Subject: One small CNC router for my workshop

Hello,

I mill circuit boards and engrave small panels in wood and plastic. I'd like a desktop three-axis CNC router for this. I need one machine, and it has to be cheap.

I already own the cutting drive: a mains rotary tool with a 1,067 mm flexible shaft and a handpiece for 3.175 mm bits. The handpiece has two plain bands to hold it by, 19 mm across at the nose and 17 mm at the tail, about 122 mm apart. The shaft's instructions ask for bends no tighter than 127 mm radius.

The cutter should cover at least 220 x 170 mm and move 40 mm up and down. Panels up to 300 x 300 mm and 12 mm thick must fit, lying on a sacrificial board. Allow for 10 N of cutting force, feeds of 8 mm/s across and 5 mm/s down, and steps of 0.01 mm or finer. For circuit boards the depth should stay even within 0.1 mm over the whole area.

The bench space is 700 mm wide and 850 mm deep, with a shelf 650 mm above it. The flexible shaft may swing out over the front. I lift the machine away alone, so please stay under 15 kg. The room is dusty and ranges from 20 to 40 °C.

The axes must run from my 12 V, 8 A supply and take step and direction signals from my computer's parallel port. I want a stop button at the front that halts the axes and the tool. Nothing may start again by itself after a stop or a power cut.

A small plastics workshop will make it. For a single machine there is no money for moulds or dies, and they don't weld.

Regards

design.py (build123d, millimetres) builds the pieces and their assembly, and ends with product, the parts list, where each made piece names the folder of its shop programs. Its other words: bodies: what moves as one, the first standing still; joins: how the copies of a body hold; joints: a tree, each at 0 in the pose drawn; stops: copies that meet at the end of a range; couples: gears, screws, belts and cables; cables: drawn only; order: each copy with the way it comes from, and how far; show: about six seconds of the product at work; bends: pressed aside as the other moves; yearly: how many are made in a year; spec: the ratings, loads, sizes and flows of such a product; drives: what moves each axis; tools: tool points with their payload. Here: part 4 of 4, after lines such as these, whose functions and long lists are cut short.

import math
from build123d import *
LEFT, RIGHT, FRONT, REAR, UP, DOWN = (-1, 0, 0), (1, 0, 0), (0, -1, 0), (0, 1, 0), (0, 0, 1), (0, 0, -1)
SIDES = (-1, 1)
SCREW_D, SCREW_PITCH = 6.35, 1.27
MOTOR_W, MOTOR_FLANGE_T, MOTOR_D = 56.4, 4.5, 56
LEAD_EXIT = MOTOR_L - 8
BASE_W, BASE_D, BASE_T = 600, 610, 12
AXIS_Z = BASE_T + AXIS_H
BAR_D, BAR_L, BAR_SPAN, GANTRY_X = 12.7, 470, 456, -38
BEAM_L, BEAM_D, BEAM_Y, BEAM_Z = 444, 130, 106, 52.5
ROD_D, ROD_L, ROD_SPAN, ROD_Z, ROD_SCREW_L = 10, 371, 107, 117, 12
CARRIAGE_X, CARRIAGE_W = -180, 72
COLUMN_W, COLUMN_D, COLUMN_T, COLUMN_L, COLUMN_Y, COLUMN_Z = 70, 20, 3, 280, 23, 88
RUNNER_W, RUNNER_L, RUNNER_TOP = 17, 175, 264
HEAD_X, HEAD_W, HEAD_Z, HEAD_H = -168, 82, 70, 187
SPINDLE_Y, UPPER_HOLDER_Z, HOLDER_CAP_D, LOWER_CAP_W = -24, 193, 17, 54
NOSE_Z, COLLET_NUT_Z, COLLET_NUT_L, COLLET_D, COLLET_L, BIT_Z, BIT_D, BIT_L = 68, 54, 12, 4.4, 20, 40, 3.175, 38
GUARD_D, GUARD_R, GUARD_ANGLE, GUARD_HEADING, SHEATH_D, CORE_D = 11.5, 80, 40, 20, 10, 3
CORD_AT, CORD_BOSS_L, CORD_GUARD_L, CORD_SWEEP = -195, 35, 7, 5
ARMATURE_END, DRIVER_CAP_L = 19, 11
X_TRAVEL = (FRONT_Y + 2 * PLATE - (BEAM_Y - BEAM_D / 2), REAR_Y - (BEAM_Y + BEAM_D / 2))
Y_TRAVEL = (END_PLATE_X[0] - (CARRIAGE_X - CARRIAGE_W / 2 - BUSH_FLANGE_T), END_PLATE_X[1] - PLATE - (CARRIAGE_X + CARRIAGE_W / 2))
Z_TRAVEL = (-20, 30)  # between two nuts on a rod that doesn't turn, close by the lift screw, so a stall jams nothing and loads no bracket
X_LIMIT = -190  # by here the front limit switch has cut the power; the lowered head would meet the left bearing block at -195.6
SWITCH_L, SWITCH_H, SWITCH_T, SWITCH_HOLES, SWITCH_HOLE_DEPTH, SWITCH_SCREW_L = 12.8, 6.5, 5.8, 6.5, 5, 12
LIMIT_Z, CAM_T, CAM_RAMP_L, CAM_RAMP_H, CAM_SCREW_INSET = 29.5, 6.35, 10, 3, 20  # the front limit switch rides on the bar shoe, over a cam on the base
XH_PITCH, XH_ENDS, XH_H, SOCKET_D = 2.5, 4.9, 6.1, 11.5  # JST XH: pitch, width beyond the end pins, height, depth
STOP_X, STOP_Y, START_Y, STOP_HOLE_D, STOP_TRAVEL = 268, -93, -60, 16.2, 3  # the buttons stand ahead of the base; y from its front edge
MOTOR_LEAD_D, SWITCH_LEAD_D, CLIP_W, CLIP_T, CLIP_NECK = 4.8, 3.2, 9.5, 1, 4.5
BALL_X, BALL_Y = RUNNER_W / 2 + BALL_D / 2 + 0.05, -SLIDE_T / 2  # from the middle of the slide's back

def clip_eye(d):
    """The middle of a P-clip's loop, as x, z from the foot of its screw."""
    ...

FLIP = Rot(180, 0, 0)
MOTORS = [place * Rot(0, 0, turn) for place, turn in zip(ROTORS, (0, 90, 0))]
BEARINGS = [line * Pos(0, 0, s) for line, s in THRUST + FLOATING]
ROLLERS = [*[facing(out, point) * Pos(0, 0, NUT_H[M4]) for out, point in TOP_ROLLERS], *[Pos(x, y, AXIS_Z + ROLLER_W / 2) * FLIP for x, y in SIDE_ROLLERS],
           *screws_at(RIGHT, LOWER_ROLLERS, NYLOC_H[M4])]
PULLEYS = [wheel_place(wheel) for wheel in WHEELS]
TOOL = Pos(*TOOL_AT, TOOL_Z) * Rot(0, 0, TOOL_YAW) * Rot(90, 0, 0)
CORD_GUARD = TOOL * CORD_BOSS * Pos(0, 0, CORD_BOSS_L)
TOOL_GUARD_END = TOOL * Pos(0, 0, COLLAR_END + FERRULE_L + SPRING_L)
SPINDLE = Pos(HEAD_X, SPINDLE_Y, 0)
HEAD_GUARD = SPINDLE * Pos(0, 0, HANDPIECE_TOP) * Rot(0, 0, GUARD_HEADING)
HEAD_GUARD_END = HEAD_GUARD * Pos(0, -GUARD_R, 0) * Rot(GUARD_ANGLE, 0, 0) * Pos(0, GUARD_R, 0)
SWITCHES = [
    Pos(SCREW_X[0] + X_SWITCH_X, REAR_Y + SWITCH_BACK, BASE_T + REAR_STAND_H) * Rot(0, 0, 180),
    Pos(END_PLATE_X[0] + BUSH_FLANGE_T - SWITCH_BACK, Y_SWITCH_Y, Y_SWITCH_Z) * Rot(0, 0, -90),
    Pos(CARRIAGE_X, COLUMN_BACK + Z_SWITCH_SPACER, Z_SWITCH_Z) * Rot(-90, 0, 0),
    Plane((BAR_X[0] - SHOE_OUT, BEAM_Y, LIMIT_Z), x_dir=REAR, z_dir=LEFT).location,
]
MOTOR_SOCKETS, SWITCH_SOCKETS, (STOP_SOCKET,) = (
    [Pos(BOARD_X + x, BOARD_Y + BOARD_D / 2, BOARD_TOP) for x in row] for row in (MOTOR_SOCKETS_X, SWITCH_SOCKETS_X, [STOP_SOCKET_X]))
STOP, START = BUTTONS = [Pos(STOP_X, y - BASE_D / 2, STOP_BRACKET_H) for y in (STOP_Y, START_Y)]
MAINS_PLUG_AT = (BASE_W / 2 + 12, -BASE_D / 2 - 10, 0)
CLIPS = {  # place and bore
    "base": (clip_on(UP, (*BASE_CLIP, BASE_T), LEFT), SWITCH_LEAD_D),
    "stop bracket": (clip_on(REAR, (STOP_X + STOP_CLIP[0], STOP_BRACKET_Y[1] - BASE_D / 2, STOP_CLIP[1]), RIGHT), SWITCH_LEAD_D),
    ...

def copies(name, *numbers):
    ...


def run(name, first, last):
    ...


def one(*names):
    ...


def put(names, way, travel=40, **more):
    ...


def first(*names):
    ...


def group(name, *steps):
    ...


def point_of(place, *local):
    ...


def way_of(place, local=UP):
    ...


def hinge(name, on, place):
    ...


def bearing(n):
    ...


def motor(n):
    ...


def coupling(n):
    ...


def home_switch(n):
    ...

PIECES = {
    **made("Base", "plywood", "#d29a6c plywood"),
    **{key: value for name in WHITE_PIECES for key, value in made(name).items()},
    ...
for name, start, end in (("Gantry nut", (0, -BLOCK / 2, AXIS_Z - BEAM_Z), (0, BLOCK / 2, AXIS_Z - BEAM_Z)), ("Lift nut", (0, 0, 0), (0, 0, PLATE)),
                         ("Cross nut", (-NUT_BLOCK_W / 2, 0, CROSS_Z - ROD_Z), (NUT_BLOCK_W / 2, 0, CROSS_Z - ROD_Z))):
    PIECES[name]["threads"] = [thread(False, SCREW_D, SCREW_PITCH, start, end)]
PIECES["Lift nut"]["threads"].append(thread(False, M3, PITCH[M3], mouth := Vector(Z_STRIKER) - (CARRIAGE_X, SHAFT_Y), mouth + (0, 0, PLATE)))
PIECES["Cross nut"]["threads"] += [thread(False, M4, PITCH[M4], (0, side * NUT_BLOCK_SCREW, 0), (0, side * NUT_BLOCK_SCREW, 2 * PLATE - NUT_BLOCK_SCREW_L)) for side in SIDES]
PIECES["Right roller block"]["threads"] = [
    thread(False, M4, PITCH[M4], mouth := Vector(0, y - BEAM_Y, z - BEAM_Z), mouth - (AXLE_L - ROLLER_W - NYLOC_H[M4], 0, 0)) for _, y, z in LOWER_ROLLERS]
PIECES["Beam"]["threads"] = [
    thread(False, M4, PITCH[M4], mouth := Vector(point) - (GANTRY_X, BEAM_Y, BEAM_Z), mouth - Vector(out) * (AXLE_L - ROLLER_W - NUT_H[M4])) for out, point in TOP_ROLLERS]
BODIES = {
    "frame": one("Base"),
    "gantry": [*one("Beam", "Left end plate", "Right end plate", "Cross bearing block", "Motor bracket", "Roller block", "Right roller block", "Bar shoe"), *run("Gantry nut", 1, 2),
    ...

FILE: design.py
SOCKETS = run("Motor socket", 1, 3) + run("Switch socket", 1, 4) + run("Chip socket", 1, 3) + one("Stop socket", "Parallel port")
JOINS = [
    *[[cap, f"Guide bar-{n}", "clamp"] for cap, n in (("Left bar cap-1", 1), ("Bar cap-1", 1), ("Wide bar cap-1", 2), ("Bar cap-2", 2))],
    ["Bearing cap-1", "Bearing outer-2", "clamp"], ["Cross bearing block-1", "Bearing outer-3", "clamp"],
    ["Lower holder cap-1", "Handpiece-1", "clamp"], ["Upper holder cap-1", "Handpiece-1", "clamp"], ["Collet-1", "Bit-1", "clamp"],
    *[[f"Bearing outer-{n}", seat, "press"] for n, seat in ((1, "Left front plate-1"), (4, "Lift bearing block-1"), (5, "Rear screw stand-1"), (6, "Rear screw stand-2"), (7, "Left end plate-1"))],
    *[[f"Bush-{n}", "Front slider-1" if n < 3 else "Rear slider-1", "press"] for n in range(1, 5)],
    *[[dowel, "Beam-1", "press"] for dowel in run("Dowel", 1, 4)],
    ["Tool housing-1", "Base-1", "rests"],  # lies loose on the base
    *[[socket, "Driver board-1", "solder"] for socket in SOCKETS],
    *[[f"Driver chip-{n}", f"Chip {other}-{n}", how] for n in (1, 2, 3) for other, how in (("socket", "press"), ("cooler", "glue"))],  # spring contacts grip the legs
    *[[f"{kind} plug-{n}", f"{kind} socket-{n}", "press"] for kind, count in (("Motor", 3), ("Switch", 4), ("Stop", 1)) for n in range(1, count + 1)],  # contacts and a latch hold them
]

JOINTS = [
    # X works from its rear stop to the front limit switch, which cuts the motors and the spindle before the head can touch anything, at any Y and Z.
    # The rest of the stroke passes over the front stands and the belt; it is run only for service, with the head raised at the right and the start button held down
    {"name": "X", "type": "slide", "on": "frame", "moves": "gantry", "at": [GANTRY_X, BEAM_Y, AXIS_Z], "axis": REAR, "range": X_TRAVEL, "after": {"Y": 250, "Z": 24}},
    {"name": "Y", "type": "slide", "on": "gantry", "moves": "carriage", "at": [CARRIAGE_X, BEAM_Y, ROD_Z], "axis": RIGHT, "range": Y_TRAVEL},
    {"name": "Z", "type": "slide", "on": "carriage", "moves": "head", "at": [CARRIAGE_X, COLUMN_Y + BALL_Y, RUNNER_TOP - RUNNER_L / 2], "axis": UP, "range": Z_TRAVEL},
    hinge("spindle", "head", SPINDLE * Pos(0, 0, NOSE_Z) * FLIP), hinge("armature", "frame", TOOL),
    hinge("left screw", "frame", BEARINGS[0]), hinge("right screw", "frame", BEARINGS[1]), hinge("cross screw", "gantry", BEARINGS[2]), hinge("lift screw", "carriage", BEARINGS[3]),
    hinge("idler", "frame", PULLEYS[2]),
    *[hinge(f"roller {n}", "gantry", place) for n, place in enumerate(ROLLERS, 1)],
    *[{"name": f"{name.lower()} button", "type": "slide", "on": "frame", "moves": f"{name.lower()} button", "at": point_of(place), "axis": UP, "range": [-STOP_TRAVEL, 0],
       "holds_by": one(f"{name} switch", f"{name} knob")} for name, place in zip(("Stop", "Start"), BUTTONS)],
]
SCREW_RATIO = -360 / SCREW_PITCH  # degrees a millimetre, right-handed

# Electrics
# 12 V rail: bought, isolated 12 V 8 A supply in a fused box of its own, to terminal J1 of the driver board; fuse F1 6.3 A; 5.4 A with all six phases on.
# Stop and start buttons: socket J2, three leads of 0.25 mm2, behind fuse F2 0.5 A. The start button (normally open) pulls in relay K1 (two poles, 8 A), which then holds
#   itself through the stop button and the front limit switch (both normally closed) and feeds all three motors. Either of those, a broken lead or a power cut drops it,
#   and it stays off until start is pressed again. Q2 reports that on pin 10 of the DB25 port J3, so the program halts and the axes are homed anew.
# 5 V rail: 7805 on the board, 0.1 A, for the chips' logic and the pull-ups.
# X, Y, Z motors: one UCN5804B each (1.25 A, 35 V) in sockets X1 to X3, 0.8 A a phase, sockets J4 to J6, six leads of 0.25 mm2. A 15 V zener in each chip's clamp
#   lets the idle half windings swing to 27 V, so that they don't brake the rotor. No brakes or encoders: the screws lock themselves, so the controller switches
#   the phases off at rest.
# X, Y, Z home switches: normally closed, sockets J7 to J9, two leads each, to pins 11 to 13 of the port. The front limit switch, a fourth of the same kind: socket J10.
# Spindle: 120 V 1.1 A, double insulated, by the rotary tool's own cord, switch and speed control; the flexible shaft carries its torque to the handpiece.
#   The relay of its outlet, in the supply box, hangs on J1 pins 3 and 4: it needs both K1 and the computer's pin 14, through Q1.


def motor_lead(*through):
    return {"d": MOTOR_LEAD_D, "finish": "#c0504a plastic", "through": list(through)}


def switch_lead(*through):
    return {"d": SWITCH_LEAD_D, "finish": "black rubber", "through": list(through)}


def in_clip(body, name, way):
    """The two ends of a lead's straight run through a clip."""
    place, bore = CLIPS[name]
    x, z = clip_eye(bore)
    middle = Vector(point_of(place, x, 0, z))
    return [[body, point_of(Pos(middle + Vector(way) * side * CLIP_W / 2)), way] for side in SIDES]


def beside(loom, shift):
    """The way of one lead of a loom."""
    return [[body, point_of(Pos(Vector(point) + shift)), way] for body, point, way in loom]


def plug_end(place):
    return ["frame", point_of(place, 0, 4, XH_H / 2), FRONT]


def lead_exit(body, place):
    return [body, point_of(place, MOTOR_D / 2 + 2, 0, -LEAD_EXIT), way_of(place, RIGHT)]


def switch_end(body, place):
    return [body, point_of(place, 0, -SWITCH_H - 3.5, SWITCH_T / 2), way_of(place, FRONT)]


FLEXIBLE_SHAFT = [
    ["frame", point_of(TOOL_GUARD_END), way_of(TOOL)], ["frame", point_of(TOOL_GUARD_END, 0, 0, 38), way_of(TOOL)], ["frame", (209, -303, 55), (-0.55, -0.77, 0.33)],
    ["frame", (124, -351, 117), (-0.75, 0, 0.66)], ["gantry", (-2, -292, 235), (-0.65, 0.47, 0.6)], ["head", (-112, -165, 313), (-0.44, 0.9, 0.05)],
    ["head", point_of(HEAD_GUARD_END), way_of(HEAD_GUARD_END, DOWN)],
]
# Both looms are spiral-wrapped and hang from the mast's top with their slack in the air, long enough for the whole travel
GANTRY_LOOM = [
    *in_clip("gantry", "end plate", UP), ["gantry", (-250, 165, 260), (-0.05, 0, 1)], ["frame", (-262, 142, 470), (0, -0.05, 1)], ["frame", (-260, 175, 545), REAR],
    *in_clip("frame", "mast left top", DOWN), *in_clip("frame", "mast left foot", DOWN), ["frame", (-246, 226, 28), (0.6, 0.4, -0.6)], ["frame", (-200, 234, 17), RIGHT],
]
CARRIAGE_LOOM = [
    *in_clip("carriage", "shelf", LEFT), ["carriage", (-248, 142, 300), DOWN], ["gantry", (-238, 160, 205), (0.5, 0.85, 0)], ["frame", (-220, 178, 300), UP],
    ["frame", (-196, 186, 470), UP], ["frame", (-213, 200, 505), (-0.8, 0.6, 0)], *in_clip("frame", "mast right top", DOWN), *in_clip("frame", "mast right foot", DOWN),
    ["frame", (-224, 220, 30), (0.6, 0.3, -0.7)], ["frame", (-190, 224, 16), RIGHT],
]
CABLES = [
    {"d": SHEATH_D, "finish": "black rubber", "through": FLEXIBLE_SHAFT},
    {"d": CORE_D, "finish": "steel", "through": [
        ["armature", point_of(TOOL, 0, 0, ARMATURE_END + 1), way_of(TOOL)], *FLEXIBLE_SHAFT, ["head", point_of(HEAD_GUARD), DOWN], ["spindle", point_of(SPINDLE, 0, 0, UPPER_HOLDER_Z), DOWN]]},
    {"d": 5, "finish": "black rubber", "through": [  # the rotary tool's cord, laid along the base's edge
        ["frame", point_of(CORD_GUARD, 0, 0, CORD_GUARD_L), way_of(CORD_GUARD)], ["frame", (BASE_W / 2 + 6, 114, 30), (0, -1, -0.5)], ["frame", (BASE_W / 2 + 7, 40, 3), FRONT],
        ["frame", (BASE_W / 2 + 7, -270, 3), FRONT], ["frame", (*MAINS_PLUG_AT[:2], 10), FRONT]]},
    motor_lead(lead_exit("frame", MOTORS[0]), ["frame", (100, 290, 94), LEFT], ["frame", (76, 286, 55), (-0.3, -0.2, -1)], ["frame", (48, 255, 18), (-0.4, -0.9, 0)],
               plug_end(MOTOR_SOCKETS[0])),
    motor_lead(lead_exit("gantry", MOTORS[1]), ["gantry", (240, 152, 100), (0.3, 1, 0)], ["gantry", (220, 174, 90), (-1, 0, -0.3)], *in_clip("gantry", "beam right", LEFT),
               ["gantry", (130, 175, 72), LEFT], ["gantry", (100, 175, 70), (-1, 0, -0.3)], *in_clip("gantry", "beam rear 1", LEFT), *in_clip("gantry", "beam rear 2", LEFT),
               ["gantry", (-184, 175, 73), (-1, 0, 0.3)], ["gantry", (-222, 177, 79), (-1, 0, 0.2)], ["gantry", (-241, 167, 96), (-0.1, -0.6, 0.8)], *beside(GANTRY_LOOM, (1.6, 0, 0)),
               ["frame", (-20, 234, 15), RIGHT], plug_end(MOTOR_SOCKETS[1])),
    motor_lead(lead_exit("carriage", MOTORS[2]), ["carriage", (-172, 150, 382), (0.6, 0.45, -0.5)], ["carriage", (-164, 150, 358), (-0.4, -0.3, -1)],
               *beside(CARRIAGE_LOOM, (0, 1.6, 0)), ["frame", (-45, 226, 15), RIGHT], plug_end(MOTOR_SOCKETS[2])),
    switch_lead(switch_end("frame", SWITCHES[0]), ["frame", (-170, 212, 30), (1, 0, -0.4)], plug_end(SWITCH_SOCKETS[0])),
    switch_lead(switch_end("gantry", SWITCHES[1]), ["gantry", (-256, 127, 106), DOWN], ["gantry", (-250, 140, 92), (0.4, 0.9, 0)], *beside(GANTRY_LOOM, (-1.7, -1.6, -1.6)),
                ["frame", (-135, 226, 22), (1, -0.4, 0.1)], plug_end(SWITCH_SOCKETS[1])),
    switch_lead(switch_end("carriage", SWITCHES[2]), ["carriage", (-192, 43, 332), (-0.7, 0.7, 0)], ["carriage", (-213, 72, 322), REAR], ["carriage", (-210, 124, 320), (0.3, 1, 0)],
                ["carriage", (-190, 138, 320), RIGHT], ["carriage", (-177, 138, 332), UP], *beside(CARRIAGE_LOOM, (0, -2.4, 0)), ["frame", (-125, 218, 15), (1, -0.3, 0)], plug_end(SWITCH_SOCKETS[2])),
    switch_lead(switch_end("gantry", SWITCHES[3]), ["gantry", (-280, 97, 60), (0.1, -0.6, 0.8)], ["gantry", (-266, 89, 72), RIGHT], *in_clip("gantry", "beam left", REAR),
                ["gantry", (-243, 148, 86), (0.1, 0.6, 0.8)], *beside(GANTRY_LOOM, (-1.7, 1.6, 1.6)), ["frame", (-115, 228, 22), (1, -0.4, 0.1)], plug_end(SWITCH_SOCKETS[3])),
    # The stop button's lead passes the start button, and lies round the base's right and rear edges
    switch_lead(["frame", point_of(STOP, 0, 7, -22), REAR], ["frame", point_of(START, 0, -7, -22), REAR]),
    switch_lead(["frame", point_of(START, 7, 0, -22), RIGHT], ["frame", (302, -362, 34), (0, 0.2, 1)], ["frame", (292, -349, 49), (-0.75, 0.65, 0)], *in_clip("frame", "stop bracket", DOWN),
                ["frame", (292, -330, 4), (0.65, 0.75, 0)], ["frame", (BASE_W / 2 + 2, -303, 2), REAR], ["frame", (BASE_W / 2 + 2, 300, 2), REAR], ["frame", (292, 313, 2), LEFT],
                ["frame", (-190, 320, 2), LEFT], ["frame", (-213, 311, 13), (-0.3, -0.9, 0.3)], *in_clip("frame", "base", FRONT), ["frame", (-180, 250, 27), (0.6, -0.8, 0)], plug_end(STOP_SOCKET)),
]


def screw_with_bearing(screw, n, way):
    """A lead screw with its thrust bearing locked between two nuts; they come on from the end that way points to."""
    near, far = (2 * n - 1, 2 * n) if sum(way) > 0 else (2 * n, 2 * n - 1)
    return [first(screw), put(f"Lock nut-{near}", way, 60), put(bearing(n), way, 60), put(f"Lock nut-{far}", way, 60)]


ORDER = [
    first("Base-1"),
    *[step for n in (1, 2) for step in (
        group(f"rear bar stand {n}", first(f"Rear bar stand-{n}"), put(f"Rear foot-{n}", FRONT), put(run("Joint screw", 2 * n + 1, 2 * n + 2), REAR)),
        put(f"@rear bar stand {n}", UP),
        group(f"rear screw stand {n}", first(f"Rear screw stand-{n}"), put(bearing(n + 4), FRONT), put(f"Washer M4-{n + 16}", FRONT), put(f"Bracket screw-{n + 6}", FRONT)),
        put(f"@rear screw stand {n}", UP, 60))],
    group("front bar stand", first("Front bar stand-1"), put("Front foot-1", FRONT), put(run("Joint screw", 1, 2), REAR),
          put("Splice plate-1", REAR), put(run("Splice screw", 5, 6), FRONT)),
    put("@front bar stand", UP),
    put(run("Long foot bolt", 1, 2) + run("Foot bolt", 1, 4), DOWN, 60), put(run("Washer M6", 1, 6), UP), put(run("Nut M6", 1, 6), UP),
    group("left front", first("Left front plate-1"), put("Left bearing block-1", REAR), put(run("Splice screw", 1, 3), FRONT)), put("@left front", UP, 80),
    put(["Motor plate-1", "Bearing stand-1", "Limit cam-1"], UP, 80), put("Splice screw-4", FRONT), put(run("Base screw", 1, 11) + run("Cam screw", 1, 2), DOWN),
    put(home_switch(1), UP), put(run("Screw M2x12", 1, 2), UP),
    put(run("Spacer", 1, 6), UP),
    group("driver", first("Driver board-1"), put(SOCKETS, UP), put(run("Driver chip", 1, 3), UP), put(run("Chip cooler", 1, 3), UP)), put("@driver", UP),
    put(run("Board screw", 1, 6), UP), put("Board cover-1", UP), put(run("Sheet screw", 1, 4), UP),
    group("buttons", first("Stop bracket-1"), put(one("Stop switch", "Stop knob"), UP), put(one("Start switch", "Start knob"), UP), put(run("Ring nut", 1, 2), DOWN),
          put("Switch lead clip-2", REAR), put("Sheet screw-9", REAR)),
    put("@buttons", FRONT), put(run("Board screw", 7, 8), FRONT, 25),

    group("gantry",
          first("Beam-1"), put(run("Dowel", 1, 4), UP), put("Striker screw-1", REAR),
          put(["Switch lead clip-3", "Motor lead clip-1"], UP), put(run("Sheet screw", 10, 11), UP), put(run("Motor lead clip", 2, 3), REAR), put(run("Sheet screw", 12, 13), REAR),
          group("cross frame",
                first("Left end plate-1"), put(bearing(7), RIGHT), put("Washer M4-19", RIGHT), put("Bracket screw-9", RIGHT),
                put(home_switch(2), UP), put(run("Screw M2x12", 3, 4), UP), put("Loom clip-1", LEFT), put("Sheet screw-14", LEFT),
                put(run("Cross rod", 1, 2), RIGHT), put(run("Screw M3x12", 1, 2), UP),
                group("carriage",
                      first("Deck-1"), put(one("Front slider", "Rear slider"), DOWN), put(run("Joint screw", 15, 16), UP), put("Striker screw-2", LEFT),
                      put(copies("Bush", 1, 3), LEFT), put(copies("Bush", 2, 4), RIGHT), put(run("Bush screw", 1, 4), DOWN),
                      put("Gusset-1", UP), put([*run("Gusset screw", 1, 2), "Bracket screw-12"], UP),
                      group("lift screw", *screw_with_bearing("Lift screw-1", 4, DOWN)), put("@lift screw", UP),
                      put("Lift bearing block-1", UP, 200), put("Cross nut-1", DOWN), put("Backlash screw-1", RIGHT), put(one("Screw M4x35", "Stop rod"), UP),
                      put("Nyloc M4-21", UP, 180), put("Nyloc M4-22", UP, 90),
                      group("lift nut", first("Screw M3x20-3"), put("Nut M3-1", UP), put("Lift nut-1", UP)), put("@lift nut", UP, 70), put("Nyloc M4-23", UP, 20),
                      group("column",
                            first("Column-1"), put("Motor shelf-1", REAR), put(run("Shelf screw", 1, 2), FRONT), put(run("Nyloc M3", 1, 2), REAR),
                            put(run("Switch spacer", 1, 2), REAR), put(home_switch(3), REAR), put(run("Screw M2x12", 5, 6), REAR),
                            put("Loom clip-2", UP), put("Screw M3x12-7", UP), put("Nyloc M3-7", DOWN)),
                      put("@column", FRONT, 140), put(run("Bracket screw", 3, 6), FRONT), put(run("Screw M4x12", 1, 2), LEFT), put(run("Nyloc M4", 16, 17), RIGHT, 10),
                      group("slide", first("Head bracket-1"), put(one("Slide rail", "Slide runner") + run("Ball row", 1, 6), REAR, 90), put(run("Runner screw", 1, 3), REAR)),
                      put("@slide", FRONT, 90), put(run("Rail screw", 1, 3), FRONT), {"put": run("Nyloc M4", 18, 20), "path": [[0, COLUMN_D, 0], [COLUMN_W, 0, 0]]},
                      put(coupling(3), UP, 60), put("Set screw-3", REAR), put(motor(3), UP), put("Set screw-6", REAR), put(run("Screw M4x16", 1, 4), UP), put(run("Nyloc M4", 9, 12), DOWN, 15),
                      put("Nut angle-1", RIGHT), put(run("Screw M3x12", 5, 6), RIGHT), put(run("Nyloc M3", 3, 4), LEFT, 10), put(run("Screw M3x20", 1, 2), UP, 25), put(run("Nyloc M3", 5, 6), DOWN, 10),
                      group("head plate", first("Head plate-1"), put(one("Lower holder", "Upper holder"), FRONT), put(run("Holder screw", 1, 4), REAR)),
                      put("@head plate", FRONT), put(run("Screw M3x16", 1, 4), FRONT)),
                put("@carriage", RIGHT, 370),
                group("cross screw", *screw_with_bearing("Cross screw-1", 3, RIGHT), put("Cross bearing block-1", LEFT, 420), put("Clamp screw-3", UP)),
                put("@cross screw", RIGHT, 440), put("Right end plate-1", RIGHT), put(run("Splice screw", 7, 9), RIGHT), put(run("Screw M3x12", 3, 4), UP)),
          put("@cross frame", UP), put(run("Washer M4", 9, 16), DOWN), put(run("End screw", 1, 8), DOWN),
          put(run("Washer M4", 22, 23), DOWN), put(one("Roller block", "Right roller block") + run("Gantry nut", 1, 2), DOWN), put(run("Joint screw", 7, 14), DOWN),
          *[step for n, screw, nut in (*[(k, k, f"Nut M4-{k}") for k in range(1, 5)], (7, 10, "Nyloc M4-14"), (8, 11, "Nyloc M4-15")) for step in (
              group(f"roller axle {n}", first(f"Screw M4x25-{screw}"), put([f"Roller inner-{n}", f"Roller-{n}"], way_of(ROLLERS[n - 1], DOWN)), put(nut, way_of(ROLLERS[n - 1], DOWN))),
              put(f"@roller axle {n}", way_of(ROLLERS[n - 1])))],
          *[step for n in (1, 2) for step in (
              group(f"side roller {n}", first(f"Roller bolt-{n}"), put([f"Roller inner-{n + 4}", f"Roller-{n + 4}"], UP), put(f"Washer M4-{n}", UP)), put(f"@side roller {n}", DOWN))],
          put(run("Washer M4", 3, 4), DOWN), put(run("Roller bolt", 3, 4), DOWN), put(run("Washer M4", 5, 8), UP, 15), put(run("Nyloc M4", 1, 4), UP, 15),
          put("Lock nut-11", LEFT), put("Knob-1", LEFT), put("Set screw-9", UP),
          put("Motor bracket-1", UP, 80), put(run("Bracket screw", 1, 2), UP), put(coupling(2), RIGHT, 45), put("Set screw-2", UP), put(motor(2), RIGHT), put("Set screw-5", UP),
          put(run("Screw M4x25", 5, 8), RIGHT, 60), put(run("Nyloc M4", 5, 8), LEFT, 20),
          group("shoe", first("Bar shoe-1"), put(home_switch(4), LEFT), put(run("Screw M2x12", 7, 8), LEFT)), put("@shoe", DOWN), put(run("Joint screw", 17, 18), DOWN),
          put(run("Guide bar", 1, 2), FRONT, 200)),
    # The gantry is lowered with its bars into all four stands at once, and nothing is fitted from below after that
    put("@gantry", UP, 60), put(["Left bar cap-1", "Bar cap-1", "Bar cap-2", "Wide bar cap-1"], UP), put(run("Cap screw", 1, 16), UP),

    group("left screw", *screw_with_bearing("Gantry screw-1", 1, FRONT)), put("@left screw", FRONT, 520), put(run("Washer M4", 20, 21), FRONT), put(run("Bracket screw", 10, 11), FRONT),
    group("right screw", *screw_with_bearing("Gantry screw-2", 2, FRONT)), put("@right screw", FRONT, 520), put("Bearing cap-1", UP), put(run("Clamp screw", 1, 2), UP),
    put(coupling(1), REAR, 60), put("Set screw-1", UP), put(motor(1), REAR), put("Set screw-4", UP), put(run("Motor screw", 1, 4), REAR, 60),
    put(["Washer M6-7", "Pulley spacer-1"], FRONT), put(run("Pulley", 1, 2), FRONT), put(copies("Lock nut", 9, 10), FRONT),
    *[put(f"Set screw-{n}", way_of(place, RIGHT), 12) for n, place in zip((7, 8), PULLEYS)],
    put("Idler bracket-1", UP), put(run("Sheet screw", 5, 7), UP), put(one("Idler", "Idler hub"), FRONT), put("Screw M4x25-9", FRONT), put("Nyloc M4-13", REAR, 10),
    {"put": ["Belt-1"], "in_place": "wound"},  # endless: it is slipped over the pulleys, and the idler is then fitted into it and slid tight

    put(one("Tool housing", "Armature", "Lock button", "Speed switch", "Cord guard"), RIGHT, 80), put("Driver cap-1", way_of(TOOL)), put(one("Collar", "Tool guard"), way_of(TOOL)), {"put": ["Tag-1"], "in_place": "wound"},
    put("Mains plug-1", UP),
    group("handpiece", first(*one("Handpiece", "Handpiece panel", "Handpiece guard", "Spindle"), *run("Spindle bearing", 1, 2)), put("Collet-1", DOWN), put("Collet nut-1", DOWN), put("Bit-1", DOWN)),
    put("@handpiece", FRONT), put(one("Lower holder cap", "Upper holder cap"), FRONT), put(run("Clamp screw", 4, 7), FRONT),
    put("Bit shield-1", FRONT), put(run("Sheet screw", 15, 16), FRONT),
    put(run("Motor plug", 1, 3) + run("Switch plug", 1, 4) + one("Stop plug"), REAR, 15),
    group("mast", first("Mast-1"), put(copies("Loom clip", 3, 5), LEFT), put(copies("Loom clip", 4, 6), RIGHT), put(run("Screw M3x25", 1, 2), LEFT), put(run("Nyloc M3", 8, 9), RIGHT)),
    put("@mast", REAR), put(run("Bracket screw", 13, 14), REAR), put("Switch lead clip-1", UP), put("Sheet screw-8", UP),
]

SPIN = 1080

product = {
    "name": "Desktop three-axis CNC router with a flexible-shaft spindle",
    "yearly": 1,
    "pieces": PIECES,
    "bodies": BODIES,
    "joins": JOINS,
    "joints": JOINTS,
    "stops": [
        {"joint": "X", "at": X_TRAVEL[0], "between": ["Beam-1", "Left bearing block-1"]}, {"joint": "X", "at": X_TRAVEL[1], "between": ["Beam-1", "Rear screw stand-1"]},
        {"joint": "Y", "at": Y_TRAVEL[0], "between": ["Bush-3", "Left end plate-1"]}, {"joint": "Y", "at": Y_TRAVEL[1], "between": ["Deck-1", "Cross bearing block-1"]},
        {"joint": "Z", "at": Z_TRAVEL[0], "between": ["Lift nut-1", "Nyloc M4-22"]}, {"joint": "Z", "at": Z_TRAVEL[1], "between": ["Lift nut-1", "Nyloc M4-23"]},
        *[{"joint": f"{name.lower()} button", "at": end, "between": one(f"{name} knob", f"{name} switch")} for name in ("Stop", "Start") for end in (-STOP_TRAVEL, 0)],
    ],
    "couples": [
        # Each motor turns its screw, and the screw moves the slide; only the belt turns the left screw
        {"follows": "right screw", "drive": "X", "ratio": SCREW_RATIO, "between": ["Gantry screw-2", "Gantry nut-2"]},
        {"follows": "left screw", "drive": "X", "ratio": SCREW_RATIO, "between": ["Gantry screw-1", "Gantry nut-1"]},
        {"follows": "cross screw", "drive": "Y", "ratio": SCREW_RATIO, "between": ["Cross screw-1", "Cross nut-1"]},
        {"follows": "lift screw", "drive": "Z", "ratio": SCREW_RATIO, "between": ["Lift screw-1", "Lift nut-1"]},
        {"follows": "left screw", "drive": "right screw", "between": ["Pulley-1", "Pulley-2"], "belt": "Belt-1"},
        {"follows": "idler", "drive": "right screw", "between": ["Idler-1", "Pulley-2"], "belt": "Belt-1"},
        {"follows": "armature", "drive": "spindle", "ratio": 1, "cable": True},  # the armature drives the spindle, and the core is twisted, not pulled
        *[{"follows": f"roller {n}", "drive": "X", "between": [f"Roller-{n}", f"Guide bar-{1 + (n - 1) // 2 % 2}"], "friction": True} for n in range(1, 9)],
    ],
    "bends": [["Switch lever-1", "Striker screw-1"], ["Switch lever-2", "Striker screw-2"], ["Switch lever-3", "Screw M3x20-3"], ["Switch lever-4", "Limit cam-1"]],
    # Thrust is 2 pi x torque x 20% efficiency / 1.27 mm. On this board a stepper gives 0.33 N m at a crawl, 0.105 at 5 mm/s and 0.064 at 8 mm/s.
    "drives": [
        *[{"joint": joint, "by": [f"Motor stator-{n}", f"Motor rotor-{n}"], "rated": newtons, "peak": 310, "speed": speed}
          for n, (joint, newtons, speed) in enumerate((("X", 55, 8), ("Y", 55, 8), ("Z", 90, 5)), 1)],
        {"joint": "spindle", "by": ["Tool housing-1", "Armature-1"], "rated": 0.03, "peak": 0.04, "speed": 180000},  # 30000 rpm unloaded, 20000 at rated torque
    ],
    "tools": [{"on": "Bit-1", "at": [HEAD_X, SPINDLE_Y, BIT_Z], "payload_kg": 1}],
    "cables": CABLES,
    "order": ORDER,
    "show": [
        {"move": {"Z": 25, "spindle": SPIN}, "seconds": 0.6},
        {"move": {"X": -30, "Y": 30, "spindle": 2 * SPIN}, "seconds": 0.6},
        {"move": {"Z": Z_TRAVEL[0], "spindle": 3 * SPIN}, "seconds": 0.6},
        {"move": {"Y": 225, "spindle": 4 * SPIN}, "seconds": 1, "steady": True},
        {"move": {"X": X_LIMIT + CAM_RAMP_L, "spindle": 5 * SPIN}, "seconds": 1, "steady": True},
        {"move": {"Y": 30, "spindle": 6 * SPIN}, "seconds": 1, "steady": True},
        {"move": {"X": -30, "spindle": 7 * SPIN}, "seconds": 1, "steady": True},
        {"move": {"X": 0, "Y": 0, "Z": 0, "spindle": 8 * SPIN}, "seconds": 0.7},
    ],
    "spec": {
        "grams": 9750,
        "volts": 12, "watts": 65,  # the steppers and their board; the rotary tool draws 130 W from the mains besides
        "mates": [["Motor bracket-1", "NEMA 23"], ["Motor plate-1", "NEMA 23"], ["Motor shelf-1", "NEMA 23"]],
        "loads": [{"on": "Bit-1", "newtons": 10, "way": RIGHT, "at": [HEAD_X, SPINDLE_Y, BIT_Z]}],
    },
}
